Kick-off: heavy six-axis robot arm

Car-body plants and the line builders who equip them want a floor-standing six-axis robot arm for spot-welding guns and machine loading. They order whole lines and judge us on price per station and lost production. Plan for 2,000 arms a year, at a works cost below €30,000 each without the cabinet.

What they need:
- 120 kg payload, its centre up to 250 mm ahead of the tool face and 150 mm off the tool axis.
- 2.4 m reach from the swing axis to the wrist centre, with stations all round the arm.
- At least 90°/s on the three main axes and 130°/s on each wrist axis.
- Return to a taught point within 0.5 mm.
- The last half metre, held straight, must pass through a 420 by 300 mm opening in a car body.
- Footprint within 1,300 by 1,150 mm. Arm and floor mounting together below 2,800 kg, for the plants' trucks.
- No axis may sink when power fails, and a fitter must be able to free each one singly at the arm.
- Three shifts a day among dust and weld spatter, without oil dripping on the work. Moving cables last two years. Any motor can be changed within a shift.

It must fit:
- Four M20 floor anchors on a 1,100 by 600 mm rectangle.
- Tools to ISO 9409-1-125-6-M10, with eight control wires and air at 10 bar brought to the upper arm.
- Our existing cabinet, which gives each servo motor three phases, plus 24 V and an RS-422 link.

We have general and gantry machining, grinding, gear cutting and hardening (but no tooth grinding), sheet metal, welding, painting and assembly. Outside we can call on foundries, forges, extruders, plastics and rubber moulders, spring makers, electronics firms and the usual drive and bearing suppliers.

# The design

**What the shoulder has to hold**

The payload weighs 1,177 N. With the lower arm leaning fully forward, payload, wrist, upper arm and the arm's own weight put about 5.5 kNm on the shoulder. That is an estimate until the castings are weighed. A 26 Nm servo motor through 185:1 gives 4.8 kNm, or 3.8 kNm after losses, and its reducer is rated at 4.4 kNm. So the shoulder needs help, or a much dearer drive.

First I decide where the elbow drive goes. Put on the elbow, motor and reducer add 89 kg at 0.89 m, or 780 Nm more on the shoulder. I put it in the frame instead, opposite the shoulder drive. It turns a 390 mm crank, and a 950 mm rod parallel to the lower arm passes the motion to a tail on the elbow housing. The price is that crank and lower arm must stay within 65° of skew.

For reach I take a shoulder 188 mm ahead of the swing axis, a 950 mm lower arm, and a wrist centre 1,300 mm out along a tube whose axis lies 225 mm above the elbow. At 70° of lean, with the tube about 10° down, this gives 188 + 893 + 1,319 = 2,400 mm.

**Balancing without too much iron**

A weight could balance the lower arm too, but 4.3 kNm at a 0.6 m lever takes about 730 kg and breaks the mass limit. I use two spring cylinders from the elbow shafts to pivots 280 mm above the shoulder. Leaning 70° draws each rod out by 224 mm. The nested springs have 16 and 12 mm wire and together about 28 N/mm. With 50 mm of preload they reach 7.7 kN, so two give 2 × 7.7 × 0.28 = 4.3 kNm. The motor's worst place is then near 40° of lean, where about 2.0 kNm is left.

The upper arm's moment about the elbow is about 3.6 kNm, which would nearly use up the elbow motor before it accelerates anything. A cast steel counterweight of about 300 kg on the crank takes off roughly 1.8 kNm, whatever the lower arm does.

At 65° of skew the rod's lever falls to 390 × cos 65° = 165 mm, so a 9 kNm peak puts 55 kN into it. Its PTFE-lined eye bearings are rated at 277 kN and need no grease. Twelve M16 screws on a 160 mm circle hold the output of each of these two reducers by friction: 12 × 130 kN × 0.15 × 0.08 m = 18.7 kNm.

**Turning all the way round**

The swing axis has the same motor and ratio, which keeps one main motor on three axes and serves the cost aim. Its reducer is hollow, with the motor upright beside the axis, so the harness can rise through the middle. A crossed roller ring, 450 by 630 mm, takes the tipping moment. A shim under the reducer's output is picked to the measured gap, so that the ring alone carries the frame. A fixed stop would cost part of the full turn, so the frame's nose meets a pin that tips over by 24° each way.

The base stands on three feet, each held by an M30 bolt. Two guide sleeves bring a replacement arm back to the same place. The floor plate is drilled 24 mm for the given anchors.

**A wrist that fits through a window**

The payload centre lies 450 mm from the bend axis and 150 mm to one side, a lever of 474 mm. That makes 560 Nm, or about 600 with the tilt housing. Both roll and bend must hold it.

For roll, a hollow reducer would be neat but dear. I use two spur stages, 14:108 and 14:96, which give 52.9:1 and leave a 60 mm bore for the wrist's leads. The 14 Nm motor then gives 740 Nm, 700 after losses. It lies beside the elbow, where its weight hardly loads the elbow drive. A loose ring dragged by a pin allows ±300° before the stop.

For bend, a motor on the side of the fork would reach more than 350 mm from the tube's axis, too far for the opening. I lay a 7 Nm motor inside the tube, with a 40:1 right-angle gearbox and three gears of 20, 54 and 58 teeth. In all that is 116:1 and 812 Nm, 700 after losses; the gearbox limits it to 260 × 2.9 = 754 Nm. For the tool axis, a 4 Nm motor and an 81:1 reducer sit behind the flange. They give 260 Nm after losses against 177 Nm needed.

We can't grind teeth, so the gears run as hardened, with thinned teeth. In the wrist an eccentric idler pin takes the play out again, down to 0.03 mm a mesh. The roll gears have no such adjustment.

**Castings, covers and oil**

Frame, arms, crank, rod, tube and wrist are sand cast in ductile iron with draft, the larger ones cored hollow. Aluminium has about 40% of the stiffness at about 40% of the density, so an equally stiff arm would weigh nearly the same and cost more. Base and motor plates are grey iron. At 2,000 a year the five aluminium covers pay for gravity dies; flat lids are laser-cut sheet. The spindle is separate from the tube, so its bearing seats are turned and ground on a short piece.

Lip seals and O-rings close the oil rooms, and sealant closes the gear covers. The two circuit boards sit in the frame's hollow cheeks behind gaskets.

**Cables**

Each twisting stretch is long: 970 mm through the swing axis and 850 mm along the tube. Across the bend axis the last leads form a loose 790 mm coil, which bends and doesn't twist. Eight user wires and an 8 mm hose end in the rear cap, and the elbow housing has a tapped pad for valves.

**Building and mending it**

Reducer and ring go under the frame, and that goes onto the base. The crank is fitted into the lower arm's foot, and the pair is lowered between the cheeks. The drives follow from outside, then upper arm, rod, counterweight, wrist and balancers. The wrist brings its own harness from the bench; the arm's goes in last, before the covers. The shoulder, elbow and roll motors unbolt from outside, and the swing motor lifts out between the cheeks. The first three take their brakes with them, so the lower arm or the crank is first pinned to the frame's cheek, at zero, through the holes that also serve to set the axis. If its motor is dead, a hoist brings it there while its brake button is held. Even the shoulder's full 5.5 kNm, at 267 mm, puts only 21 kN on the arm's pin. The crank's 1.8 kNm, at 306 mm, make 5.9 kN, but across a gap of 65 mm, where an 8 mm setting pin would fold. Both pins are therefore 25 mm thick, of quenched and tempered 42CrMo4, which the crank's load bends with 280 MPa; they come with the arm. The tube needs no pin: short presses on its button let it roll until its load hangs lowest or lies against the stop, and can fall no further. The tool axis's motor comes out forward with its reducer, once the tool flange is off. For the bend motor the wrist comes off with four M16 screws and three plug pairs under a hatch.

**Check against the brief**

The model below still lacks the battery pack for the brakes and what I ask for on setting the roll gears, and this holds up its release.

- Payload: met for holding on all axes by the torques above, if the bend motor, shut in the tube, doesn't overheat at 600 of its 700 Nm; that has to be worked out. Peak torques exceed the reducers' continuous ratings, so their short-time ratings are to be confirmed, and with them the tipping moment that their main bearings take.
- Reach: met, 2,400 mm. Full turn: met, ±180°.
- Speed: met, 100°/s on the main axes; 210, 150 and 210°/s at the wrist.
- Return within 0.5 mm: missed when the load on the roll axis reverses. Its backlash of up to 5 arcmin moves a point 474 mm off the axis by 0.69 mm, and the resolvers on the motors can't see it. With a steady load it is to be tested. When their load reverses, the bend gears add 474 × 2 × 0.03 / 87 = 0.33 mm, before runout and their gearbox's play, for which a limit has to be set. The shaft between the two roll stages must get eccentric seats in housing and cover that turn together from outside, so that the play can be set as in the wrist; less than 5 × 0.5 / 0.69 = 3.6 arcmin, minus the other axes' share, may be left at any tooth, to be measured, and assembly takes longer. The seats' throw, and how both are turned and locked as one, have to be worked out.
- Opening: met, 365 by 230 mm.
- Footprint: met, 1,180 by about 1,012 mm, including the base's overhang over one edge of the plate.
- Mass: my budget is 2,335 kg, but the pieces add up to about 2,490 kg. That is still below 2,800; to be weighed.
- Power failure: met for holding. Each main brake holds 32 × 185 = 5.9 kNm, against the 2.0 kNm that the springs leave (without them, 5.5 kNm is too close to call until the castings are weighed); those of roll, bend and tool axis hold about 950, 1,040 and 360 Nm. Release is met while the cabinet is live: six buttons on the frame free the brakes singly. They need the cabinet's 24 V and would do nothing with the cabinet dead, so each arm is to come with a 24 V battery pack, not in the model yet, that plugs into the base's power socket in place of the cabinet and feeds these buttons. A main brake draws 0.8 A and all six together 3.9 A, so 2 Ah behind a 5 A fuse last two and a half hours for one, or half an hour for all.
- Anchors: holes met, 24 mm on 1,100 by 600 mm; the anchors' pull in an emergency stop has to be worked out. Tool face: met, six M10 on 125 mm. User lines: met, eight wires and a 10 bar hose. Cabinet: its phases, 24 V and RS-422 fit; a brake output and a thermistor input are to be confirmed.
- Sealing, cable life and motor changes: to be tested. The oil rooms have no breathers, so warm oil presses on the seals; vented plugs are needed unless a sum shows that the seals bear it. The tube's leads twist by 300° / 0.85 m = 353° a metre: their makers must confirm this, or axis 4 must turn less. The harness's braid must be of a spatter-proof kind. For three shifts, the lives of gears, bearings and springs are still to be calculated.
- Cost: not costed; the parts must be priced before release. The shared main motor, balancing, iron castings and unground gears serve it.

design.py (build123d, millimetres) builds the pieces and their assembly, and ends with product, the parts list, where each made piece names the folder of its shop programs. Its other words: bodies: what moves as one, the first standing still; joins: how the copies of a body hold; joints: a tree, each at 0 in the pose drawn; loops: pins that close a linkage; couples: gears, screws, belts and cables; followers: pushed along until they touch; springs: their two ends; order: each copy with the way it comes from, and how far; show: about six seconds of the product at work; stands: false if it is held, hung or bolted down; mounted: what a wall, door or bench holds; pushed: stays until it is moved on; yearly: how many are made in a year; spec: the ratings, loads, sizes and flows of such a product; drives: what moves each axis; tools: tool points with their payload; harnesses: wires and cables with their ends, holds and runs, cut to length; tolerances: datums, sizes and fits that matter, by piece. Part 1 of 5:

FILE: design.py
"""Castings and covers are drawn about the joint of their link, turned and bought pieces about their own z axis."""

import math
from bisect import bisect
from collections import namedtuple
from functools import cache
from itertools import accumulate

from build123d import *


# ---------------------------------------------------------------- main sizes
PLATE_T = 50.8
SHOULDER_X, SHOULDER_Z = 188, 900
LOWER_ARM = 950
CRANK = 390
ELBOW_OFFSET = 225
UPPER_ARM = 1300
FLANGE_X = 200
BALANCER_Y, BALANCER_PIVOT_Z = 265, 280
FOOT_CIRCLE_R, FOOT_H = 480, 100
DECK_Z, WELL_Z = 255, 175  # seats of ring bearing and swing reducer
TABLE_Z, TABLE_R, FLOOR_Z = 303, 304, 350  # turntable: underside, rim, floor inside the frame
CHEEK_IN, CHEEK_OUT, REDUCER_Y = 145, 275, 240
ARM_HALF, FORK_HALF, OUTPUT_Y = 137, 85, 140
LUG_IN, LUG_OUT = 36, 80  # cheeks of crank and tail
CASE_SEAM, CASE_FRONT, BARREL_FRONT = -285, -205, 110  # along the tube, from the elbow
TUBE_START, TUBE_END = 113, 885
WRIST_BACK = TUBE_END - UPPER_ARM
WRIST_GAP, WRIST_SEAM, TRAY_Z = 98, 138, 131
TILT_HALF, TILT_FRONT, TILT_BACK, TILT_FLOOR = 95, 125, -60, -74
SHEET, BEND_RADIUS = 3.04, 4
SLIP, PRESS = 0.05, 0.03  # on the diameter, taken off or added to the shaft
CORD, GLAND_W, GLAND_DEPTH = 2, 2.7, 1.6  # O-rings are squeezed by a fifth
SHIM = 1  # DIN 988, picked at assembly to preload a pair of taper bearings
GASKET, GASKET_FREE = 2, 3  # closed-cell foam, fitted and free
DOWEL_FIT = 0.02  # a dowel is this tight in one piece (the smallest half of it), and this free in the other
DIAMOND_PIN = (8, 20, 9)  # diameter, length, relieved end
BORE_CLIPS, SHAFT_CLIPS = {62: (65, 2, 2.15), 72: (75, 2.5, 2.65)}, {35: (33, 1.5, 1.6), 135: (131, 4, 4.15)}  # DIN 472, 471: groove, ring, slot

AXIS_1, AXIS_2, AXIS_3, AXIS_4, AXIS_5 = -4, -10.5, 10.5, -80, -44
STOP_PIN_LEAN = 24
AXIS_2_STOP, AXIS_3_STOP, AXIS_5_STOP = 70.5, -28.5, 122  # where the dampers are met
DAMPER_D, DAMPER_H = 50, 30

# Gearing. Each gear's teeth are hobbed thin by 0.04 and by what 0.1% of growth in the quench takes up,
# which leaves 0.08 to 0.14 of backlash in a hardened mesh
Gear = namedtuple("Gear", "module teeth shift width thinned addendum", defaults=(1,))
ROLL_PINION, ROLL_WHEEL = Gear(1.5, 14, 0.3, 22, 0.05), Gear(1.5, 108, -0.3, 20, 0.1)
ROLL_SHAFT, ROLL_GEAR = Gear(2.5, 14, 0.3, 38, 0.05), Gear(2.5, 96, -0.3, 33, 0.13)
BEND_PINION, BEND_IDLER, BEND_GEAR = Gear(3, 20, 0, 28, 0.06), Gear(3, 54, 0, 27, 0.1), Gear(3, 58, 0, 28, 0.1)
MAIN_RATIO, BEND_BOX_RATIO, TURN_RATIO = 185, 40, 81
BEND_SPLINE = Gear(1, 28, -0.1, 50, 0.015)  # involute spline; of full depth and 20 degrees, as the hob cuts it

# Servo motors: flange side, length, screw circle, screw, spigot, shaft, shaft length, rotor, stack length
Motor = namedtuple("Motor", "side length circle screw spigot shaft reach rotor stack")
MAIN_MOTOR = Motor(142, 235, 165, 10, 130, 28, 58, 84, 115)
ROLL_MOTOR = Motor(116, 258, 130, 8, 95, 19, 40, 62, 135)
BEND_MOTOR = Motor(100, 215, 115, 8, 95, 19, 40, 52, 100)
TURN_MOTOR = Motor(82, 158, 95, 6, 50, 14, 30, 44, 66)
MOTOR_FLANGE = 14
SHAFT_KEYS = {14: (5, 2), 19: (6, 2.5), 28: (8, 3)}  # DIN 6885: width, and height over the shaft

# Metric screws: pitch, tap drill, clearance hole, counterbore, head, key
THREAD = {3: (0.5, 2.5, 3.4, 6.5, 5.5, 2.5), 4: (0.7, 3.3, 4.5, 8, 7, 3), 5: (0.8, 4.2, 5.5, 10, 8.5, 4),
          6: (1, 5, 6.6, 11, 10, 5), 8: (1.25, 6.8, 9, 15, 13, 6), 10: (1.5, 8.5, 11, 18, 16, 8),
          12: (1.75, 10.2, 13.5, 20, 18, 10), 16: (2, 14, 17.5, 26, 24, 14), 20: (2.5, 17.5, 22, 33, 30, 17),
          24: (2, 22, 26, 40, 36, 19), 30: (3.5, 26.5, 33, 50, 45, 22), 36: (2, 34, 39, 58, 54, 27)}

# ---------------------------------------------------------------- sketch and feature helpers
X, Y, Z = Vector(1, 0, 0), Vector(0, 1, 0), Vector(0, 0, 1)
ON_BASE = (Align.CENTER, Align.CENTER, Align.MIN)


def facing(normal, x=0, y=0, z=0):
    """The work plane through a point that looks along a main direction."""
    return Plane((x, y, z), x_dir=Y * normal.X if normal.X else X, z_dir=normal)


def polar(r, angle):
    return r * math.cos(math.radians(angle)), r * math.sin(math.radians(angle))


def ring(r, count, start=0):
    return tuple(polar(r, start + 360 * k / count) for k in range(count))


def corners(u, v):
    return (u, v), (-u, v), (-u, -v), (u, -v)


def closed(spans):
    """A face from arcs (three points each) and single points, joined by lines."""
    edges = [Edge.make_three_point_arc(*s) for s in spans if len(s) == 3]
    edges += [Edge.make_line(a[-1], b[0]) for a, b in zip(spans, spans[1:] + spans[:1]) if (a[-1] - b[0]).length > 1e-6]
    face = Face(Wire.combine(edges)[0])
    return face if face.normal_at().Z > 0 else -face


def outline(*points, bevel=False):
    """A polygon of (u, v) or (u, v, corner radius); with bevel the third number is a chamfer."""
    spans = []
    for before, here, after in zip(points[-1:] + points[:-1], points, points[1:] + points[:1]):
        p = Vector(*here[:2])
        a, b = (Vector(*before[:2]) - p).normalized(), (Vector(*after[:2]) - p).normalized()
        half = math.radians(a.get_angle(b)) / 2
        if len(here) == 2:
            spans.append([p])
        elif bevel:
            spans += [[p + a * here[2]], [p + b * here[2]]]
        else:
            leg, rise = here[2] / math.tan(half), here[2] / math.sin(half) - here[2]
            spans.append([p + a * leg, p + (a + b).normalized() * rise, p + b * leg])
    return closed(spans)


def oblong(u0, u1, v0, v1, r):
    return outline((u0, v0, r), (u1, v0, r), (u1, v1, r), (u0, v1, r))


def belt(*circles, inset=0):
    """The outline that wraps circles (u, v, r) anticlockwise; a negative r is a hollow."""
    hubs = [(Vector(u, v), r - inset) for u, v, r in circles]
    leave = [math.degrees(math.atan2((q - p).Y, (q - p).X) - math.acos((r - s) / (q - p).length))
             for (p, r), (q, s) in zip(hubs, hubs[1:] + hubs[:1])]
    spans = []
    for (p, r), start, end in zip(hubs, leave[-1:] + leave[:-1], leave):
        wrap = (end - start) % 360 if r > 0 else -((start - end) % 360)
        spans.append([p + Vector(*polar(r, start + wrap * t)) for t in (0, 0.5, 1)])
    return closed(spans)


def disc(r, u=0, v=0):
    return Pos(u, v) * Face(Wire.make_circle(r))


def pad(plane, face, height, draft=0, edge=0):
    """An extrusion from the plane, with draft, and its far edge rounded."""
    with BuildPart() as lump:
        extrude(plane * face, amount=height, dir=plane.z_dir)
        if draft:
            walls = [f for f in lump.faces() if abs(f.normal_at().dot(plane.z_dir)) < 0.01]
            add(lump.solid().draft(walls, plane, draft), mode=Mode.REPLACE)
        if edge:
            fillet(lump.faces().sort_by(Axis(plane.origin, plane.z_dir))[-1].edges(), edge)
    return lump.part


def parted(plane, face, up, down=None, draft=1.5, edge=0):
    """An extrusion to both sides of a parting plane, with draft each way."""
    with BuildPart() as lump:
        add(pad(plane, face, up, draft, edge))
        add(pad(plane, face, down or up, draft, edge).mirror(plane))
    return lump.part


def turned(*profile):
    """A body of revolution about z from (r, z) or (r, z, chamfer)."""
    with BuildPart() as lump:
        revolve(Plane.XZ * outline(*profile, bevel=True), Axis.Z)
    return lump.part


def domed(*profile):
    """A body of revolution about z from (r, z) or (r, z, corner radius)."""
    with BuildPart() as lump:
        revolve(Plane.XZ * outline(*profile), Axis.Z)
    return lump.part


def both_sides(shape):
    return [shape, shape.mirror(Plane.XZ)]


def gussets(seat, face, count, foot, top, screws):
    """Small ribs between a cover's flange and its wall, at even steps along the rim but clear of the screws."""
    gusset, rim = tapering(Plane.XY, (foot, oblong(-2.5, 2.5, 2, 18, 1.5)), (top, oblong(-1.7, 1.7, 12, 17, 1.2))), face.outer_wire()
    spots = [(rim.position_at(k / count), rim.tangent_at(k / count)) for k in range(count)]
    return [seat.location * Plane(p, x_dir=t, z_dir=Z).location * gusset for p, t in spots if all(math.dist((p.X, p.Y), s) > 13 for s in screws.points)]


def cross_section(x, half, low, high, fullness):
    """A rounded section across x, parted at z = 0 with draft; fullness 2 is an ellipse, 6 nearly square."""
    edges, power = [], 2 / fullness
    for top in (high, low):
        lean = math.tan(math.radians(1.5)) * abs(top)
        turns = [k * math.pi / 400 for k in range(401)]
        rise = [math.sin(t) ** power if 0 < k < 400 else 0 for k, t in enumerate(turns)]
        fine = [Vector(x, (half - lean * r) * math.copysign(abs(math.cos(t)) ** power, math.cos(t)), top * r) for t, r in zip(turns, rise)]
        run = [0, *accumulate((b - a).length for a, b in zip(fine, fine[1:]))]
        spots = [(bisect(run, run[-1] * k / 12) - 1, run[-1] * k / 12) for k in range(1, 12)]
        points = [fine[i] + (fine[i + 1] - fine[i]) * ((s - run[i]) / (run[i + 1] - run[i])) for i, s in spots]
        ways = [Vector(0, -lean, way * top).normalized() * (run[-1] / 12) for way in (1, -1)]
        edges.append(Edge.make_spline([fine[0], *points, fine[-1]], ways, parameters=list(range(13)), scale=False))
    return Wire(edges)


def flowing(rows):
    """A smooth body along x through evenly spaced rows of (x, half width, bottom, top, fullness)."""
    return Solid.make_loft([cross_section(*row) for row in rows])


def tapering(plane, *levels):
    """A ruled body through (height, face) over a plane."""
    return Solid.make_loft([(plane.offset(h) * face).outer_wire() for h, face in levels], ruled=True)


def teeth(gear):
    """The involute outline of a spur gear or spline, with a tooth on +x."""
    angle, pitch = math.radians(20), gear.module * gear.teeth / 2
    base, tip, root = pitch * math.cos(angle), tip_r(gear), pitch + gear.module * (gear.shift - 1.25)
    thick = gear.module * (math.pi / 2 + 2 * gear.shift * math.tan(angle)) - gear.thinned
    start = max(base, root)
    flank = []
    for t in (0, 0.08, 0.3, 0.62, 1):
        r = start + (tip - start) * t
        roll = math.acos(base / r)
        flank.append((r, math.degrees(thick / 2 / pitch + math.tan(angle) - angle - math.tan(roll) + roll)))
    edges, step, foot = [], 360 / gear.teeth, flank[0][1]
    for middle in (k * step for k in range(gear.teeth)):
        for side in (-1, 1):
            edges.append(Edge.make_spline([Vector(*polar(r, middle + side * a)) for r, a in flank]))
            if root < base:
                edges.append(Edge.make_line(polar(root, middle + side * foot), polar(base, middle + side * foot)))
        edges.append(Edge.make_three_point_arc(*(polar(tip, middle + k * flank[-1][1]) for k in (-1, 0, 1))))
        edges.append(Edge.make_three_point_arc(*(polar(root, middle + a) for a in (foot, step / 2, step - foot))))
    return Wire.combine(edges, tol=1e-5)[0]


def tip_r(gear):
    return gear.module * (gear.teeth / 2 + gear.addendum + gear.shift)


def centres(a, b):
    return a.module * (a.teeth + b.teeth) / 2


# Machined features. Each plane looks out of the metal; a screw's plane lies under its head.
Screws = namedtuple("Screws", "size length grip plane points")
Holes = namedtuple("Holes", "plane points d depth tap thread sunk_d sunk reamed through pointed", defaults=(0, 0, 0, 0, False, False, False))
Bore = namedtuple("Bore", "plane d depth lead close", defaults=(1, False))
Faced = namedtuple("Faced", "plane d", defaults=(0,))  # all that lies in the plane, or within d of its origin
Groove = namedtuple("Groove", "plane d width")  # in a bore, rising from the plane
Dowels = namedtuple("Dowels", "d length proud plane points")  # the plane is the face that they stand out of


def bearing_seat(plane, d, depth, lead=1, tight=PRESS):
    return Bore(plane, d - tight, depth, lead, close=True)


def gland(plane, pilot):
    """The recess for an O-ring round a pilot."""
    return Bore(plane, pilot + 2 * GLAND_W, GLAND_DEPTH, 0)


def clear(screws, sunk=0, plane=None, depth=None):
    """Clearance holes for the screws, with a counterbore that rises by sunk above the head's seat."""
    sizes = THREAD[screws.size]
    return Holes(plane or screws.plane, screws.points, sizes[2], depth or screws.grip, sunk_d=sizes[3], sunk=sunk, through=True)


def threads(plane, points, size, length, through=False):
    pitch, drill = THREAD[size][:2]
    return Holes(plane, points, drill, length if through else math.ceil(length + 2 * pitch), size, length, through=through)


def tapped(screws, through=0, plane=None):
    """The tapped holes that the screws go into: blind, or through a wall of that thickness."""
    length = through or math.ceil(screws.length - screws.grip + 1.5 * THREAD[screws.size][0])
    return threads(plane or screws.plane.offset(-screws.grip), screws.points, screws.size, length, bool(through))


CLINCH = {6: (8.7, 11, 4)}  # clinch nuts: hole, body, height


def clinched(screws):
    """The holes of a sheet's clinch nuts, seen from the nuts' side."""
    seat = screws.plane.offset(-screws.grip - SHEET)
    return Holes(Plane(seat.origin, seat.x_dir, -seat.z_dir), tuple((u, -v) for u, v in screws.points), CLINCH[screws.size][0], SHEET, through=True)


def reamed(plane, d, depth, through=False, points=((0, 0),)):
    return Holes(plane, points, d, depth, reamed=True, through=through, pointed=not through)


def dowel_seats(dowels):
    return reamed(dowels.plane, dowels.d - (DOWEL_FIT if dowels.d > 6 else DOWEL_FIT / 2), dowels.length - dowels.proud, points=dowels.points)


def dowel_holes(dowels, at=None, through=0):
    """The holes of the piece that goes over the dowels; at is the plane's origin in that piece."""
    face = Plane(at or dowels.plane.origin, dowels.plane.x_dir, -dowels.plane.z_dir)
    return reamed(face, dowels.d + DOWEL_FIT, through or dowels.proud + 2, bool(through), tuple((u, -v) for u, v in dowels.points))


def clip_groove(plane, bore):
    """For the circlip that lies on a bearing's face."""
    return Groove(plane, *BORE_CLIPS[bore][::2])


def sync_mark(plane):
    """One of two dots that face each other across a joint when its axis is at zero"""
    return Holes(plane, ((0, 0),), 3, 1, pointed=True)


def machine(features):
    """Cuts the bores and holes out of the part that is being built."""
    cutters = []
    for f in features:
        if isinstance(f, Bore):
            mouth = [(f.d / 2, -f.lead), (f.d / 2 + f.lead, 0)] if f.lead else [(f.d / 2, 0)]
            cutters.append(f.plane * turned((0, -f.depth), (f.d / 2, -f.depth), *mouth, (0, 0)))
        elif isinstance(f, Groove):
            cutters.append(pad(f.plane, disc(f.d / 2), f.width))
        elif isinstance(f, Holes):
            steps = [(f.sunk_d, f.sunk, 0), (f.tap, 0, -f.thread), (f.d, -f.thread, -f.depth)]
            wall = [(d / 2, z) for d, top, bottom in steps if top > bottom for z in (top, bottom)]
            cutter = turned((0, wall[0][1]), *wall, (0, -f.depth - 0.3 * f.d * f.pointed))
            cutters += [f.plane.location * Pos(*point) * cutter for point in f.points]
    if cutters:
        add(cutters, mode=Mode.SUBTRACT)


def motor_screws(motor, seat):
    return Screws(motor.screw, 25 if motor.screw < 10 else 30, MOTOR_FLANGE, seat.offset(MOTOR_FLANGE), ring(motor.circle / 2, 4, 45))


# A rubber-lined clip round a bundle d: its plane is the face it stands on, and the bundle runs along the plane's x.
Clip = namedtuple("Clip", "d plane")
CLIP_WALL = 2.5


def clip_at(d, foot, normal, along):
    return Clip(d, Plane(foot, x_dir=along, z_dir=normal))


def clip_screw(clip, length=12):
    return Screws(6, length, CLIP_WALL, clip.plane.offset(CLIP_WALL), ((0, clip.d / 2 + 10),))


# ---------------------------------------------------------------- floor plate and base
PLATE_X, PLATE_Y = (-635, 545), (-540, 450.6)
PLATE_SPARE_HOLES = ((-605, -185), (-610, -490), (-395, -495), (-595, 130), (500, -495), (500, 400), (-595, 400))
PLATE_ANCHOR_D, PLATE_ANCHOR_HOLES = 24, ((-595, -340), (505, -340), (-595, 260), (505, 260))
FOOT_BOLTS = Screws(30, 150, FOOT_H, facing(Z, z=FOOT_H), ring(FOOT_CIRCLE_R, 3))
# Two guide sleeves round the rear bolts locate the base
GUIDED_FEET, GUIDE_D, GUIDE_SUNK, GUIDE_PROUD = FOOT_BOLTS.points[1:], 45, 12, 16
GUIDE_SLEEVE = ((16.5, -GUIDE_SUNK), ((GUIDE_D + SLIP) / 2, -GUIDE_SUNK, 1), ((GUIDE_D + SLIP) / 2, -0.5), ((GUIDE_D - SLIP) / 2, 0),
                ((GUIDE_D - SLIP) / 2, GUIDE_PROUD, 2.5), (16.5, GUIDE_PROUD, 1))
GUIDE_SEATS = [Bore(facing(Z, *foot), GUIDE_D, GUIDE_SUNK) for foot in GUIDED_FEET]
FLOOR_PLATE_CUTS = [threads(Plane.XY, FOOT_BOLTS.points, 30, PLATE_T, True), threads(Plane.XY, PLATE_SPARE_HOLES, 16, 30),
                    Holes(Plane.XY, PLATE_ANCHOR_HOLES, PLATE_ANCHOR_D, PLATE_T, through=True)]


def make_guide_sleeve():
    return turned(*GUIDE_SLEEVE)


def make_floor_plate():
    with BuildPart() as plate:
        with Locations((PLATE_X[0], PLATE_Y[0], -PLATE_T)):
            Box(PLATE_X[1] - PLATE_X[0], PLATE_Y[1] - PLATE_Y[0], PLATE_T, align=Align.MIN)
        machine(FLOOR_PLATE_CUTS + GUIDE_SEATS)
    return plate.part


SKIRT = ((10, 0, 450), (30, 275, 187), (-150, 430, 42), (-150, -430, 42), (30, -275, 187))
SKIRT_Z, SKIRT_H, DECK_UNDER = 10, 228, 220
FOOT_POCKETS = ((410, 500, 40, 102), (-204, -152, 350, 444), (-274, -180, 352, 379))
RING_OD, RING_BORE, SWING_PILOT = 630, 450, 150
STOP_PIVOT = Vector(-421, 0, 170)
BOX_SLOPE = 35
BOX_FACES = [Plane((-472, side * 226, 160), x_dir=-Y, z_dir=(-X).rotate(Axis.Y, BOX_SLOPE)) for side in (-1, 1)]
BOX_SCREWS = [Screws(6, 12, SHEET, face.offset(SHEET), corners(82, 70)) for face in BOX_FACES]
RING_OUTER_SCREWS = Screws(12, 100, DECK_Z - WELL_Z - 2, facing(-Z, z=WELL_Z + 2), ring(294, 16, 11.25))
SWING_OUTPUT_SCREWS = Screws(16, 55, 28, facing(-Z, z=WELL_Z - 28), ring(120, 12, 15))
SWING_SHIM = 1.52  # picked to the measured gap, so that the ring bearing alone carries the frame
WELL_SEAT = facing(Z, z=WELL_Z - SWING_SHIM)
ZERO_MARK = Plane(Vector(*polar(378, -36), DECK_Z + 5), x_dir=(*polar(1, -36), 0), z_dir=Z)
ZERO_MARK_SCREWS = Screws(6, 12, SHEET, ZERO_MARK.offset(SHEET), ((-22, 0), (22, 0)))
SETTING_BLOCK = (facing(Z, -348, -100, 280), 44.45, 38.1, 27)  # seat, bar, height
SETTING_BLOCK_SCREW = Screws(8, 30, 16, SETTING_BLOCK[0].offset(16), ((0, 0),))
SETTING_BLOCK_DOWELS = Dowels(6, 20, 10, SETTING_BLOCK[0], ((0, -13), (0, 13)))
SETTING_BLOCK_CUTS = [clear(SETTING_BLOCK_SCREW, 11), dowel_holes(SETTING_BLOCK_DOWELS)]
SETTING_BOSS = facing(Z, -388, -152, 254)  # beside the block, for the calibration tool's screw
BASE_WEB_X = -290  # a web that faces the connector window carries clip and earth screw
BASE_CLIP = clip_at(25, (BASE_WEB_X, 175, 120), -X, -Y)
EARTH_SCREW = Screws(6, 12, 1.5, facing(-X, BASE_WEB_X - 1.5, 240, 180), ((0, 0),))  # over a ring terminal and a serrated washer
BASE_CUTS = [Faced(facing(-Z)), Bore(facing(Z, z=DECK_Z + 4), RING_OD, 4), Bore(WELL_SEAT.offset(3), 310, 3, 0),
             *(Bore(facing(-Z, *foot), GUIDE_D, GUIDE_PROUD + 2) for foot in GUIDED_FEET), Faced(SETTING_BLOCK[0], 64), dowel_seats(SETTING_BLOCK_DOWELS),
             Bore(WELL_SEAT, SWING_PILOT, 30 - SWING_SHIM, 0), clear(FOOT_BOLTS, 2), clear(RING_OUTER_SCREWS, 2),
             clear(SWING_OUTPUT_SCREWS, 2), *map(tapped, BOX_SCREWS), tapped(ZERO_MARK_SCREWS), tapped(SETTING_BLOCK_SCREW),
             threads(facing(Z, -240, 0, 242), ((0, -322), (0, 322)), 12, 14), threads(facing(Z, -460, 0, 262), ((0, -76), (0, 76)), 8, 14),
             threads(SETTING_BOSS, ((0, 0),), 10, 16), threads(facing(Z, -89, -412, SKIRT_Z + SKIRT_H), ((0, 0),), 6, 9),
             tapped(clip_screw(BASE_CLIP)), tapped(EARTH_SCREW), reamed(facing(-X, -506, 0, STOP_PIVOT.Z), 20, 140, through=True)]


@cache
def base_skin():
    sole = facing(Z, z=SKIRT_Z)
    with BuildPart() as base:
        add(pad(sole, belt(*SKIRT), SKIRT_H, 4, 16))
        add(pad(sole, disc(412), SKIRT_H - 6, 3))
        add(domed((0, 225), (397, 225), (396, 237), (335, DECK_Z + 4, 40), (0, DECK_Z + 4)))
        # Raised rim round the back of the bearing, running out to the rear feet
        rim = Plane.XZ.rotated((0, 0, 116)) * outline((336, 226), (394, 226), (388, 280, 16), (340, 280, 10))
        revolve(rim, Axis.Z, 128)
        add(both_sides(pad(facing(Z, z=96), oblong(-183, -127, 297, 439, 18), 185, 1.5, 11)))
        # Cable boxes with sloping ends, and the stop pin's box between them
        box = pad(sole, oblong(-540, -170, 90, 356, 30), 232, 4, 10).split(BOX_FACES[1], Keep.BOTTOM)
        add(both_sides(box))
        add(pad(sole, oblong(-508, -350, -118, 118, 18), 252, 1.5, 8))
        # Feet; the front one lies between two gussets
        add(both_sides(pad(sole, oblong(-292, -160, 345, 464, 14), FOOT_H + 2 - SKIRT_Z, 2, 5)))
        add(pad(sole, oblong(400, 518, -110, 110, 14), FOOT_H + 2 - SKIRT_Z, 2, 5))
        add(both_sides(tapering(sole, (0, oblong(380, 521, 80, 127, 8)), (95, oblong(380, 517, 83, 124, 8)), (222, oblong(384, 425, 87, 120, 8)))))
        with Locations(*FOOT_BOLTS.points):
            Cylinder(34, SKIRT_Z, align=ON_BASE)
        add(pad(ZERO_MARK.offset(-30), oblong(-46, 46, -32, 32, 8), 30, 5))
        add(pad(SETTING_BOSS.offset(-16), oblong(-20, 34, -21, 21, 5), 16, 5, 2))
    return base.part


@cache
def base_rooms():
    """Hollow underside with the reducer's well, four ribs and the bosses of the bearing's screws"""
    under = facing(Z, z=SKIRT_Z - 1)
    with BuildPart() as room:
        add(pad(under, belt(*SKIRT, inset=18), DECK_UNDER - SKIRT_Z + 1, 4, 8))
        add(pad(under, disc(384), DECK_UNDER - SKIRT_Z + 1, 3, 8))
        add(both_sides(pad(under, oblong(-524, -200, 118, 340, 26), 208, 4, 8).split(BOX_FACES[1].offset(-18), Keep.BOTTOM)))
        add(domed((0, WELL_Z - 30), (208, WELL_Z - 30, 12), (214, 240), (0, 240)), mode=Mode.SUBTRACT)
        with PolarLocations(0, 4, 45):
            add(tapering(Plane.XY, (150, oblong(200, 470, -6, 6, 3)), (230, oblong(200, 470, -9, 9, 3))), mode=Mode.SUBTRACT)
        add([pad(facing(Z, z=WELL_Z), disc(15, *point), 50, -2) for point in RING_OUTER_SCREWS.points], mode=Mode.SUBTRACT)
        add([pad(face.offset(-30), oblong(-70, 70, -58, 58, 15), 31) for face in BOX_FACES])
        add(pad(facing(Z, z=100), oblong(BASE_WEB_X, BASE_WEB_X + 22, 160, 258, 5), 125), mode=Mode.SUBTRACT)
        well = WELL_SEAT.origin.Z + 3
        add(domed((0, well), (192, well, 6), (196, DECK_Z - 10), (262, DECK_Z - 10, 4), (264, DECK_Z + 6), (0, DECK_Z + 6)))
        # Pockets in the feet, on two sides of each bolt
        add([pad(under, oblong(u0, u1, v0, v1, 8), 68, 3, 4) for u0, u1, v0, v1 in FOOT_POCKETS + tuple((u0, u1, -v1, -v0) for u0, u1, v0, v1 in FOOT_POCKETS)])
        add(pad(under, oblong(380, 470, -36, 36, 4), 32, 5, 6).rotate(Axis.Z, -78))  # drain notch in the skirt
        add(pad(under, oblong(-448, -394, -63, 63, 8), 260))
        add(pad(under, oblong(-448, -394, -96, 96, 8), 228))
        add(pad(under, oblong(-488, -420, -96, 96, 12), 120))
    return room.part


def make_base():
    with BuildPart() as base:
        add(base_skin())
        add(base_rooms(), mode=Mode.SUBTRACT)
        machine(BASE_CUTS)
    return base.part


BOX_PLATE = (-93, 93, -82, 82, 10)
INLET_HOLES = {"Power": ((-28, 0), 50), "Signal": ((44, 0), 25), "User": ((24, 38), 20), "Air": ((24, -38), 16)}  # place and thread


def flat(plane, face, *cutouts, thickness=SHEET):
    """A sheet on the plane, with (points, diameter) cut out."""
    with BuildPart() as sheet:
        with BuildSketch(plane):
            add(face)
            for points, d in cutouts:
                with Locations(*points):
                    Circle(d / 2, mode=Mode.SUBTRACT)
        extrude(amount=thickness)
    return sheet.part


def make_swing_shim():
    return flat(WELL_SEAT, disc(150), ([(0, 0)], SWING_PILOT + 1), (SWING_OUTPUT_SCREWS.points, 18), thickness=SWING_SHIM)


def make_base_cover():
    return flat(BOX_FACES[0], oblong(*BOX_PLATE), (BOX_SCREWS[0].points, 6.6))


def make_connector_plate():
    return flat(BOX_FACES[1], oblong(*BOX_PLATE), (BOX_SCREWS[1].points, 6.6),
                *(([at], d + 0.5) for at, d in INLET_HOLES.values()))


def make_zero_mark():
    return flat(ZERO_MARK, outline((-52, -30, 3), (46, -30, 3), (46, 30, 3), (-52, 30, 3), (-52, 4), (-45, 0), (-52, -4)), (ZERO_MARK_SCREWS.points, 6.6))


def make_setting_block():
    """The calibration tool of axis 1 rests on it."""
    seat, width, depth, height = SETTING_BLOCK
    with BuildPart() as block:
        with BuildSketch(seat):
            RectangleRounded(width, depth, 3)
        extrude(amount=height)
        machine(SETTING_BLOCK_CUTS)
    return block.part


STOP_PIN = (50.8, 38.1, -30, 165)  # bar, and its ends from the pivot
STOP_PIN_CUTS = [Holes(facing(X, STOP_PIN[0] / 2), ((0, 0),), 20.5, STOP_PIN[0], through=True),
                 threads(facing(Z, z=STOP_PIN[3]), ((0, 0),), 10, 18)]


def make_stop_pin():
    with BuildPart() as pin:
        with BuildSketch(Plane.XY.offset(STOP_PIN[2])):
            RectangleRounded(*STOP_PIN[:2], 3)
        extrude(amount=STOP_PIN[3] - STOP_PIN[2])
        machine(STOP_PIN_CUTS)
    return pin.part


# ---------------------------------------------------------------- frame
def cheek(side, y, x=0, z=0):
    """A plane across the shoulder axis, on the near (-1) or the far (1) side, looking outward."""
    return facing(Y * side, SHOULDER_X + x, side * y, SHOULDER_Z + z)


SIDES = (-1, 1)
CHEEK = ((0, 0, 240), (-212, 12, 50), (-262, -110, 62), (-264, -325, 70), (45, -315, 80), (190, -255, -60))
NECK = ((335, -170, 235, 218, 115), (520, -138, 300, 222, 85), (690, -100, 348, 205, 65))  # height, back, front, half width, corner
REDUCER_FLANGE_D, REDUCER_BODY_D = 400, 350
LIFTING_EYES = ((186, 200), (-288, 35))
PANEL_AT, PANEL_WINDOW, MOTOR_LEAD_AT = (-250, -220), (-32, 32, -85, 85, 6), (20, -330)
SWING_MOTOR_X = -135
PANEL_Y, CHEEK_WALL, REDUCER_GAP_R = CHEEK_OUT + GASKET, 18, 182
PANEL_SCREWS = [Screws(5, 16, SHEET + GASKET, cheek(side, PANEL_Y + SHEET, *PANEL_AT), corners(34, 93)) for side in SIDES]
# Each cheek is a closed box for its board: a gasketed lid shuts the core's window, a cord the gap round the reducer
LID_AT, LID, LID_WINDOW, LID_BUSH_AT = (-88, -322), (-146, 146, -50, 50, 12), (-128, 128, -32, 32, 14), (-96, 0)
LID_SEATS = [facing(Y * -side, SHOULDER_X + LID_AT[0], side * CHEEK_IN, SHOULDER_Z + LID_AT[1]) for side in SIDES]
LID_SCREWS = Screws(5, 12, SHEET + GASKET, facing(Z, z=SHEET + GASKET), corners(135, 40) + corners(45, 41))
BATTERY_SEAT = Plane(cheek(1, CHEEK_IN + CHEEK_WALL, *PANEL_AT).origin, x_dir=Z, z_dir=Y)  # behind the measurement board
BATTERY_SCREWS = Screws(4, 10, 3, BATTERY_SEAT.offset(3), ((-44, 0), (44, 0)))
# Dampers: the lower arm's ears meet those on a lug under each reducer, the counterweight's heels those on the neck
ARM_STOP_X, ARM_STOP_Y, ARM_STOP_Z = 25, 111, -205
WEIGHT_HEEL = Vector(-528, 172, -176)
ARM_DAMPER_SEATS = [threads(facing(X * end, SHOULDER_X + end * ARM_STOP_X, 0, SHOULDER_Z + ARM_STOP_Z), ((-ARM_STOP_Y, 0), (ARM_STOP_Y, 0)), 10, 17) for end in SIDES]
WEIGHT_STOP = Plane(Pos(SHOULDER_X, 0, SHOULDER_Z) * Rot(0, AXIS_3_STOP, 0) * Pos(WEIGHT_HEEL.X, 0, WEIGHT_HEEL.Z - DAMPER_H))
WEIGHT_DAMPER_SEATS = threads(WEIGHT_STOP, ((0, -WEIGHT_HEEL.Y), (0, WEIGHT_HEEL.Y)), 10, 17)
# At zero a pin passes through the far cheek into the lower arm (axis 2) or into the crank (axis 3). It sets the axis,
# and locks it while its motor is off; the pins are tools and aren't listed
SYNC_PIN, ARM_SYNC_AT, CRANK_SYNC_AT = 25, (62, 260), (-305, -20)
SWING_OIL_AT = ((-25, -105), (-25, 105))  # filling, and draining by a suction tube
REDUCER_SCREWS = [Screws(10, 35, 18, cheek(side, REDUCER_Y + 18), ring(187, 16, 11.25)) for side in SIDES]
RING_INNER_SCREWS = Screws(12, 50, 31, facing(-Z, z=TABLE_Z - 31), ring(247, 16, 11.25))
SWING_CASE_SCREWS = Screws(12, 50, 30, facing(-Z, z=TABLE_Z - 25), tuple(p for p in ring(205, 16, 11.25) if p[0] > -190))
BRACKET_SCREWS = Screws(8, 16, SHEET, facing(Z, 110, 0, FLOOR_Z + SHEET), ((0, -48), (0, 48)))
BALANCER_LUG_Y, PIVOT_PILOT = 245, 20
BALANCER_LUGS = [cheek(side, BALANCER_LUG_Y, z=BALANCER_PIVOT_Z) for side in SIDES]
FRAME_CUTS = [Faced(facing(-Z, z=TABLE_Z)), Bore(facing(-Z, z=TABLE_Z), RING_BORE, 5), tapped(RING_INNER_SCREWS),
              tapped(SWING_CASE_SCREWS), tapped(BRACKET_SCREWS), *map(tapped, PANEL_SCREWS),
              *(Bore(cheek(side, CHEEK_OUT), REDUCER_FLANGE_D, CHEEK_OUT - REDUCER_Y) for side in SIDES),
              *(Bore(cheek(side, REDUCER_Y), REDUCER_BODY_D, 28) for side in SIDES), *map(tapped, REDUCER_SCREWS),
              *(cut for lug in BALANCER_LUGS for cut in (Bore(lug.offset(3), 42, 3, 0), Bore(lug, 25, PIVOT_PILOT, 0.5), threads(lug.offset(-PIVOT_PILOT), ((0, 0),), 20, 32))),
              *(tapped(LID_SCREWS, plane=seat) for seat in LID_SEATS), tapped(BATTERY_SCREWS), *ARM_DAMPER_SEATS, WEIGHT_DAMPER_SEATS,
              reamed(cheek(1, CHEEK_IN + 25, *ARM_SYNC_AT), SYNC_PIN, 25, True), reamed(cheek(1, CHEEK_IN + 40, *CRANK_SYNC_AT), SYNC_PIN, 40, True),
              # Threads for extra stops
              *(threads(facing(Z, z=z), tuple(polar(268, side * (70 + 22.5 * k)) for side in SIDES for k in steps), 10, 18) for z, steps in ((342, (0, 2, 3, 4)), (354, (1,)))),
              threads(facing(Z, z=342), tuple(polar(268, side * 107) for side in SIDES), 6, 12),
              *(threads(cheek(side, CHEEK_OUT, 40, -277), ((0, -23), (0, 23)), 6, 12) for side in SIDES)]  # for a guard over the motor's leads


def arm_stop_lugs(start=ARM_STOP_Y - DAMPER_D / 2):
    return both_sides(pad(cheek(-1, start, z=ARM_STOP_Z), oblong(-ARM_STOP_X, ARM_STOP_X, -45, 22, 3), CHEEK_IN + 1 - start))


@cache
def frame_skin():
    inner = cheek(-1, CHEEK_IN)
    with BuildPart() as frame:
        add(domed((0, TABLE_Z), (268, TABLE_Z), (270, TABLE_Z + 6), (TABLE_R, TABLE_Z + 6, 4), (TABLE_R, 338, 8), (180, FLOOR_Z), (0, FLOOR_Z)))
        # Nose that meets the stop pin
        add(pad(facing(Z, z=TABLE_Z + 7), outline((230, -170), (305, -42, 70), (456, -38, 10), (456, 38, 10), (305, 42, 70), (230, 170)), 36, 2, 5))
        add(tapering(Plane.XY, *((z, oblong(back, front, -half, half, r)) for z, back, front, half, r in NECK)))
        add(both_sides(pad(facing(-Y, y=-190), oblong(-60, 38, 318, 356, 6), 98, 2, 2)))
        add(both_sides(pad(inner, belt(*CHEEK), CHEEK_OUT - CHEEK_IN, 2, 14)))
        # Lifting lugs, and the lug for the balancer's pivot
        add(both_sides(pad(inner, belt((*LIFTING_EYES[0], 46), (100, 100, 80), (165, -30, 80)), 42, 2, 8)))
        add(both_sides(pad(inner, outline((-334, 92, 36), (-322, -135, 12), (-150, -135, 12), (-150, 100, 12)), 40, 2, 8)))
        add(both_sides(pad(inner, belt((0, BALANCER_PIVOT_Z, 27), (0, 215, 26)), BALANCER_LUG_Y + 3 - CHEEK_IN, 1.5, 3)))
        add(pad(inner, belt((*ARM_SYNC_AT, 22), (54, 212, 26)), 25, 2, 3).mirror(Plane.XZ))
        add(arm_stop_lugs(0))
        # Seats of the counterweight's dampers
        heel = Plane(WEIGHT_STOP.origin - Y * CHEEK_IN, x_dir=WEIGHT_STOP.x_dir, z_dir=-Y)
        add(both_sides(pad(heel, outline((-30, 0, 3), (-30, -95, 3), (30, -95, 3), (75, 0, 3)), DAMPER_D + 6, 1, 2)))
    return frame.part


@cache
def frame_rooms():
    """The gap between the cheeks, their hollows and windows."""
    with BuildPart() as side:
        add(pad(cheek(-1, CHEEK_IN + CHEEK_WALL), belt(*CHEEK, inset=24), 90, 2, 10))
        add(pad(cheek(-1, REDUCER_Y - 28), disc(222), 60), mode=Mode.SUBTRACT)
        add(pad(cheek(-1, CHEEK_IN - 5), disc(REDUCER_GAP_R), 30))
        add(pad(cheek(-1, CHEEK_IN - 5, *LID_AT), oblong(*LID_WINDOW), 30))
        add(pad(cheek(-1, 240, *PANEL_AT), oblong(*PANEL_WINDOW), 36))
        add(pad(cheek(-1, 240, *MOTOR_LEAD_AT), disc(20), 36))
        add([pad(cheek(-1, CHEEK_IN - 5), disc(23, *eye), 48) for eye in LIFTING_EYES])
    with BuildPart() as room:
        wall = [(front - 22, max(z, FLOOR_Z)) for z, back, front, half, r in NECK]
        add(parted(Plane.XZ, outline((-320, FLOOR_Z), (150, FLOOR_Z), (262, 520), (315, 690), (315, 760), (470, 760), (470, 1230), (-320, 1230)), CHEEK_IN, draft=0))
        add(tapering(Plane.XY, (FLOOR_Z, oblong(-145, wall[0][0], -196, 196, 95)), (504, oblong(-118, wall[1][0] - 5, -199, 199, 66))))
        add(both_sides(side.part))
        add(arm_stop_lugs(), mode=Mode.SUBTRACT)
        add(pad(facing(Y, SWING_MOTOR_X - 31, CHEEK_IN - 1, 438), oblong(-40, 19, -15.5, 20, 3), 20))  # for the swing motor's plug
        add([pad(facing(Z, z=TABLE_Z - 5), disc(17, *at), 60) for at in SWING_OIL_AT])
        add(pad(facing(Z, z=TABLE_Z - 5), belt((0, 0, 58), (-82, 56, 22), (-190, 56, 22), (-190, -56, 22), (-82, -56, 22)), 60))
    return room.part


def make_frame():
    with BuildPart() as frame:
        add(frame_skin())
        add(frame_rooms(), mode=Mode.SUBTRACT)
        machine(FRAME_CUTS)
    return frame.part


MOTOR_PLATE_H, MOTOR_PLATE_PILOT = 32, 276
MOTOR_PLATE_SCREWS = Screws(12, 30, 11, facing(Z, z=11), ring(153, 8, 22.5))
MOTOR_PLATE_SEAT = facing(Z, z=MOTOR_PLATE_H)
OIL_PLUGS = threads(facing(Z, z=18), (polar(123, 30), polar(123, -90)), 10, 13, through=True)._replace(sunk_d=18, sunk=2)  # fill to this level; drain
MOTOR_PLATE_CUTS = [Faced(facing(-Z)), Bore(facing(-Z), MOTOR_PLATE_PILOT, 5, 0), gland(facing(-Z), MOTOR_PLATE_PILOT), Faced(MOTOR_PLATE_SEAT),
                    gland(MOTOR_PLATE_SEAT, MAIN_MOTOR.spigot), Bore(MOTOR_PLATE_SEAT, MAIN_MOTOR.spigot, MOTOR_PLATE_H, 0),
                    clear(MOTOR_PLATE_SCREWS, 9), tapped(motor_screws(MAIN_MOTOR, MOTOR_PLATE_SEAT)), OIL_PLUGS]


@cache
def motor_plate_skin():
    return domed((0, 0), (174, 0), (173, 19, 3), (107, 19, 4), (105, MOTOR_PLATE_H), (0, MOTOR_PLATE_H))


def make_motor_plate():
    with BuildPart() as plate:
        add(motor_plate_skin())
        machine(MOTOR_PLATE_CUTS)
    return plate.part


PANEL = (-43, 43, -101, 101, 6)
BOARD, BOARD_T, BOARD_HOLES, STANDOFF = (56, 160), 1.6, (*corners(23, 74), (23, 0), (-23, 0)), 12
BUTTON_PITCH, BUTTON_SLOT = 19, (18, 116)


def make_brake_panel():
    face = oblong(*PANEL) - oblong(-BUTTON_SLOT[0] / 2, BUTTON_SLOT[0] / 2, -BUTTON_SLOT[1] / 2, BUTTON_SLOT[1] / 2, 4)
    return flat(cheek(-1, PANEL_Y, *PANEL_AT), face, (PANEL_SCREWS[0].points, 5.5), (BOARD_HOLES, 4.2))


MEMBRANE, MEMBRANE_T = (-16, 16, -66, 66, 4), 1


def make_button_membrane():
    return pad(cheek(-1, PANEL_Y - MEMBRANE_T, *PANEL_AT), oblong(*MEMBRANE), MEMBRANE_T)


def make_board_cover():
    return flat(cheek(1, PANEL_Y, *PANEL_AT), oblong(*PANEL), (PANEL_SCREWS[1].points, 5.5), (BOARD_HOLES, 4.2))


GASKET_PLANE = facing(Z, z=(GASKET - GASKET_FREE) / 2)


def make_panel_gasket():
    return flat(GASKET_PLANE, oblong(*PANEL) - oblong(*PANEL_WINDOW), (PANEL_SCREWS[0].points, 5.5), thickness=GASKET_FREE)


def make_lid_gasket():
    return flat(GASKET_PLANE, oblong(*LID) - oblong(*LID_WINDOW), (LID_SCREWS.points, 5.5), thickness=GASKET_FREE)


def make_cheek_lid():
    return flat(facing(Z, z=GASKET), oblong(*LID), (LID_SCREWS.points, 5.5), ([LID_BUSH_AT], 40))


def bare_board():
    with BuildPart() as board:
        with BuildSketch():
            Rectangle(*BOARD)
            with Locations(*BOARD_HOLES):
                Circle(1.6, mode=Mode.SUBTRACT)
        extrude(amount=BOARD_T)
    return board.part


def make_brake_release_board():
    return bare_board()


def make_measurement_board():
    return bare_board()


def angle_bracket(plane, foot, leg, half):
    """A bent angle: its foot lies on the plane toward +x, its leg stands at x = 0."""
    with BuildPart() as angle:
        profile = outline((foot, 0), (foot, SHEET), (SHEET, SHEET, BEND_RADIUS), (SHEET, leg), (0, leg), (0, 0, BEND_RADIUS + SHEET))
        extrude(plane * (Plane.XZ * profile), amount=half, both=True)
    return angle.part


BRACKET_X, BRACKET_CLIP_Z = 15, 580
FRAME_CLIPS = {"frame": clip_at(25, (BRACKET_X, 0, BRACKET_CLIP_Z), -X, Z), "loop": clip_at(20, (BRACKET_X + SHEET, 112, BRACKET_CLIP_Z), X, Z)}
FRAME_BRACKET = (facing(Z, BRACKET_X, 0, FLOOR_Z), 110, BRACKET_CLIP_Z + 12 - FLOOR_Z, 126)
FRAME_BRACKET_CUTS = [clear(BRACKET_SCREWS), *(clinched(clip_screw(clip)) for clip in FRAME_CLIPS.values())]


def make_frame_bracket():
    with BuildPart() as bracket:
        add(angle_bracket(*FRAME_BRACKET))
        machine(FRAME_BRACKET_CUTS)
    return bracket.part


# ---------------------------------------------------------------- lower arm, about the shoulder
ARM_PROFILE = ((0, 0, 170), (-420, 90, 592), (3105, 860, -3010), (0, LOWER_ARM, 90), (-490, 300, -400))
ARM_WALL, ARM_THROAT = 16, 805
OUTPUT_PILOT, OUTPUT_CIRCLE = 125, ring(80, 12, 15)
ARM_SCREWS = Screws(16, 110, 80, facing(Y, y=OUTPUT_Y + 80), OUTPUT_CIRCLE)
CRANK_SCREWS = Screws(16, 170, 140, facing(-Y, y=-OUTPUT_Y - 80), OUTPUT_CIRCLE)
# The back is sunk between the forks. The tail's eye meets two dampers on it when axis 3 is 66.5 degrees behind axis 2
ARM_BACK_X, ARM_SLOT_END = -74, 480
TAIL_DAMPER_SEATS = threads(facing(-X, ARM_BACK_X, 0, 592), tuple((side * (LUG_IN + LUG_OUT) / 2, 0) for side in SIDES), 10, 17)
ARM_HATCH = facing(-X, ARM_BACK_X, 0, 706)
ARM_HATCH_SCREWS = Screws(5, 12, SHEET, ARM_HATCH.offset(SHEET), corners(56, 62))
ARM_CLIPS = [clip_at(20, (95, 0, 300), -X, Z), clip_at(20, (55, 0, 680), -X, Z)]
ARM_EARTH_SCREW = EARTH_SCREW._replace(plane=facing(-X, 68.5, -30, 740))  # behind the hatch
CRANK_BEARING_Y, JOURNAL_BEARING_Y, ELBOW_BEARING_Y = 106, 112, 108  # their shoulders
ELBOW_NIPPLES = [threads(Plane((0, side * (ELBOW_BEARING_Y - 3), LOWER_ARM), x_dir=Y, z_dir=Z.rotate(Axis.Y, -40)).offset(85.7), ((0, 0),), 6, 9)._replace(depth=42)
                 for side in SIDES]
LOWER_ARM_CUTS = [Faced(facing(Y, y=OUTPUT_Y)), bearing_seat(facing(Y, y=OUTPUT_Y), OUTPUT_PILOT, OUTPUT_Y - JOURNAL_BEARING_Y),
                  Bore(facing(Y, y=JOURNAL_BEARING_Y), 116, JOURNAL_BEARING_Y - FORK_HALF, 0), tapped(ARM_SCREWS),
                  bearing_seat(facing(-Y, y=-ARM_HALF), 250, ARM_HALF - CRANK_BEARING_Y),
                  *(bearing_seat(facing(Y * side, 0, side * ARM_HALF, LOWER_ARM), 110, ARM_HALF - ELBOW_BEARING_Y) for side in SIDES),
                  # Behind each cup: room for the cage, the seal's seat and its shoulder
                  *(Bore(facing(Y * side, 0, side * y, LOWER_ARM), d, y - floor, lead) for side in SIDES for d, y, floor, lead in (
                      (98, ELBOW_BEARING_Y, ELBOW_BEARING_Y - 4, 0), (90, ELBOW_BEARING_Y - 4, FORK_HALF + 4, 1), (82, FORK_HALF + 4, FORK_HALF, 0))),
                  reamed(facing(Y, ARM_SYNC_AT[0], ARM_HALF, ARM_SYNC_AT[1]), SYNC_PIN, ARM_WALL, True), tapped(ARM_EARTH_SCREW), *ELBOW_NIPPLES,
                  TAIL_DAMPER_SEATS, tapped(ARM_HATCH_SCREWS), *(tapped(clip_screw(clip)) for clip in ARM_CLIPS)]


@cache
def lower_arm_skin():
    with BuildPart() as arm:
        add(parted(Plane.XZ, belt(*ARM_PROFILE), ARM_HALF, draft=2.5, edge=24))
        add(pad(facing(Y, y=ARM_HALF - 1), disc(132), OUTPUT_Y - ARM_HALF + 1, 10))
        # Ears that meet the frame's dampers
        tip = ARM_STOP_X + DAMPER_H - 2
        ear = parted(Plane.XZ, outline((tip, -110, 4), (tip, -232, 4), (tip + 28, -232, 12), (150, -45, 4)), 132, draft=1, edge=3).rotate(Axis.Y, -AXIS_2_STOP)
        add([ear, ear.mirror(Plane.YZ)])
    return arm.part

@cache
def lower_arm_rooms():
    """Forks at both ends and the hollow between them; a guard wraps the crank's hub"""
    with BuildPart() as room:
        add(parted(Plane.XZ, belt(*ARM_PROFILE, inset=ARM_WALL), ARM_HALF - ARM_WALL, draft=2.5, edge=12))
        add(parted(Plane.YZ, outline((-85, 130), (85, 130), (130, 200), (130, ARM_THROAT - 18), (-130, ARM_THROAT - 18), (-130, 200)), 200, draft=0), mode=Mode.INTERSECT)
        # The sunk back, with a beam from side to side behind the dampers
        inside, beam = ARM_BACK_X + ARM_WALL, TAIL_DAMPER_SEATS.plane.origin.Z
        add(parted(Plane.XZ, outline((-120, ARM_SLOT_END), (inside, ARM_SLOT_END), (inside, beam - 34), (inside + 14, beam - 20, 8), (inside + 14, beam + 20, 8), (inside, beam + 34),
                                     (inside, ARM_THROAT), (-120, ARM_THROAT)), ARM_HALF, draft=0), mode=Mode.SUBTRACT)
        add(parted(Plane.XZ, outline((-270, -200), (270, -200), (270, 140), (60, 170), (-20, ARM_SLOT_END, 30), (ARM_BACK_X, ARM_SLOT_END, 6), (ARM_BACK_X, ARM_THROAT - 14, 20),
                                     (-30, ARM_THROAT + 36), (-270, ARM_THROAT + 36)), FORK_HALF, draft=0))
        guard = Plane.XY.rotated((0, 45, 0)) * outline((122, -90), (138, -90), (138, 90), (122, 90))
        revolve(guard, Axis((0, 0, 0), -Y), 95, mode=Mode.SUBTRACT)
        add(parted(Plane.YZ, oblong(-FORK_HALF, FORK_HALF, ARM_THROAT, 1100, 30), 130, draft=0))
        add(pad(facing(Z, z=ARM_THROAT - 30), oblong(-48, 72, -52, 52, 40), 32))
        add(pad(facing(-Y, y=-80), disc(118), 30))
        add(pad(ARM_HATCH.offset(-30), oblong(-46, 46, -62, 62, 25), 31))
        add([pad(clip.plane.offset(-70), oblong(-14, 14, -16, 34, 10), 70) for clip in ARM_CLIPS], mode=Mode.SUBTRACT)
        add(pad(ARM_EARTH_SCREW.plane.offset(-ARM_EARTH_SCREW.grip - 30), disc(13), 30), mode=Mode.SUBTRACT)
        # Lugs that the crank's buffers meet
        add(both_sides(pad(facing(-Y, y=-40), oblong(-12, 16, 335, 410, 10), 90)), mode=Mode.SUBTRACT)
    return room.part


def make_lower_arm():
    with BuildPart() as arm:
        add(lower_arm_skin())
        add(lower_arm_rooms(), mode=Mode.SUBTRACT)
        machine(LOWER_ARM_CUTS)
    return arm.part


def make_arm_hatch():
    return flat(ARM_HATCH, oblong(-66, 66, -72, 72, 12), (ARM_HATCH_SCREWS.points, 5.5))


# ---------------------------------------------------------------- crank, counterweight and parallel rod
CRANK_HUB_R, CRANK_BORE, CRANK_END, PIN_D = 106, 110, -490, 40
WEIGHT_SCREWS = Screws(20, 70, 30, facing(X, CRANK_END + 30), ((-106, -28), (106, -28), (-130, -82), (130, -82)))
WEIGHT_DOWELS = Dowels(12, 36, 16, facing(-X, CRANK_END), ((-58, -62), (58, -62)))
PIN_HEAD_D, PIN_HEAD_Y = 45, 64  # each rod pin is pressed in up to its head
BUFFER_SEATS = threads(facing(Z, -350, 0, 80), ((0, -59), (0, 59)), 8, 16)
PIN_GROOVE_Y, PIN_GROOVE_R, PIN_GROOVE_W = 55, 18.5, 8.4  # a set screw in the far lug keeps each rod pin
CRANK_PIN_LOCK = threads(facing(Z, -CRANK, PIN_GROOVE_Y, 63), ((0, 0),), 8, 44, through=True)


def rod_pin_bores(x, z):
    return [Bore(facing(-Y, x, -LUG_OUT, z), PIN_HEAD_D + 1, LUG_OUT - PIN_HEAD_Y), Bore(facing(-Y, x, -PIN_HEAD_Y, z), PIN_D, PIN_HEAD_Y - LUG_IN),
            Bore(facing(Y, x, LUG_OUT, z), PIN_D, LUG_OUT - LUG_IN)]


CRANK_CUTS = [*(Faced(facing(Y * side, y=side * LUG_OUT), 204) for side in SIDES),
              *(Bore(facing(Y * side, y=side * LUG_OUT), CRANK_BORE, 30) for side in SIDES),
              *rod_pin_bores(-CRANK, 0), dowel_seats(WEIGHT_DOWELS), reamed(facing(Y, CRANK_SYNC_AT[0], LUG_OUT, CRANK_SYNC_AT[1]), SYNC_PIN, 16),
              tapped(CRANK_SCREWS), Faced(facing(-X, CRANK_END)), clear(WEIGHT_SCREWS, plane=facing(-X, CRANK_END)), BUFFER_SEATS, CRANK_PIN_LOCK]


@cache
def crank_skin():
    with BuildPart() as crank:
        add(parted(Plane.XZ, belt((0, 0, CRANK_HUB_R + 2), (-330, 660, -600), (-520, 25, 30), (-520, -82, 30)), LUG_OUT))
        split(bisect_by=facing(X, CRANK_END + 10))
        add(pad(facing(X, CRANK_END), outline((-178, -104, 12), (178, -104, 12), (178, -62, 20), (76, 60, 6), (-76, 60, 6), (-178, -62, 20)), 30))
        add([pad(BUFFER_SEATS.plane.offset(-30), oblong(-26, 26, y - 18, y + 18, 12), 30) for x, y in BUFFER_SEATS.points])
    return crank.part


@cache
def crank_rooms():
    with BuildPart() as room:
        add(parted(Plane.XZ, outline((-510, -18), (-462, -18, 10), (-462, -130), (-20, -130), (-20, 130), (-510, 130)), LUG_IN, draft=0))
        add(parted(Plane.XZ, disc(CRANK_HUB_R - 6), LUG_OUT, draft=0), mode=Mode.SUBTRACT)
        add(pad(facing(X, CRANK_END - 5), oblong(-185, 185, -110, -97, 2), 13))  # ledge for the mill's clamps
        add(Plane.XZ * turned((0, -60), (50, -60), (50, -46), (66, -30), (66, 22), (50, 38), (50, 60), (0, 60)))
    return room.part


def make_crank():
    with BuildPart() as crank:
        add(crank_skin())
        add(crank_rooms(), mode=Mode.SUBTRACT)
        machine(CRANK_CUTS)
    return crank.part


# The reducers place arm and crank along the axis, so the shoulders of hub and journal stand 0.5 off their bearings
HUB_L = OUTPUT_Y - LUG_OUT
CRANK_HUB = ((40, -10), ((CRANK_BORE - SLIP) / 2, -10, 1), ((CRANK_BORE - SLIP) / 2, 0), (100 + PRESS / 2, 0, 1), (100 + PRESS / 2, 50.5), (107, 50.5),
             (107, HUB_L, 1), (OUTPUT_PILOT / 2, HUB_L, 1), (OUTPUT_PILOT / 2, HUB_L - 8), (40, HUB_L - 8))
CRANK_HUB_CUTS = [clear(CRANK_SCREWS, plane=facing(Z, z=HUB_L), depth=HUB_L)]
CRANK_JOURNAL = ((0, -30), ((CRANK_BORE + 2 * PRESS) / 2, -30, 1), ((CRANK_BORE + 2 * PRESS) / 2, 2, 1), (46, 2), (46, 31.5),
                 (40 + PRESS / 2, 31.5), (40 + PRESS / 2, 52, 1), (0, 52))


def make_crank_hub():
    with BuildPart() as hub:
        add(turned(*CRANK_HUB))
        machine(CRANK_HUB_CUTS)
    return hub.part


def make_crank_journal():
    return turned(*CRANK_JOURNAL)


WEIGHT_HALF, WEIGHT_PARTING = 403, -88
WEIGHT_PLAN = ((-470, -WEIGHT_HALF), (-470, WEIGHT_HALF), (-680, WEIGHT_HALF, 25), (-822, 170, 330), (-822, -170, 330), (-680, -WEIGHT_HALF, 25))
WEIGHT_SIDE = ((-494, WEIGHT_PARTING), (-760, 74, 60), (-850, 20), (-850, -110), (-592, -228, 30))
WEIGHT_SLOPE = math.degrees(math.atan2(WEIGHT_SIDE[1][1] - WEIGHT_PARTING, WEIGHT_SIDE[0][0] - WEIGHT_SIDE[1][0]))
WEIGHT_TOP = Plane((WEIGHT_SIDE[0][0], 0, WEIGHT_PARTING), x_dir=X.rotate(Axis.Y, WEIGHT_SLOPE), z_dir=Z.rotate(Axis.Y, WEIGHT_SLOPE))
WEIGHT_EYES = threads(WEIGHT_TOP, ((-165, -300), (-165, 300)), 16, 32)
COUNTERWEIGHT_CUTS = [Faced(facing(X, CRANK_END)), tapped(WEIGHT_SCREWS), dowel_holes(WEIGHT_DOWELS), WEIGHT_EYES]
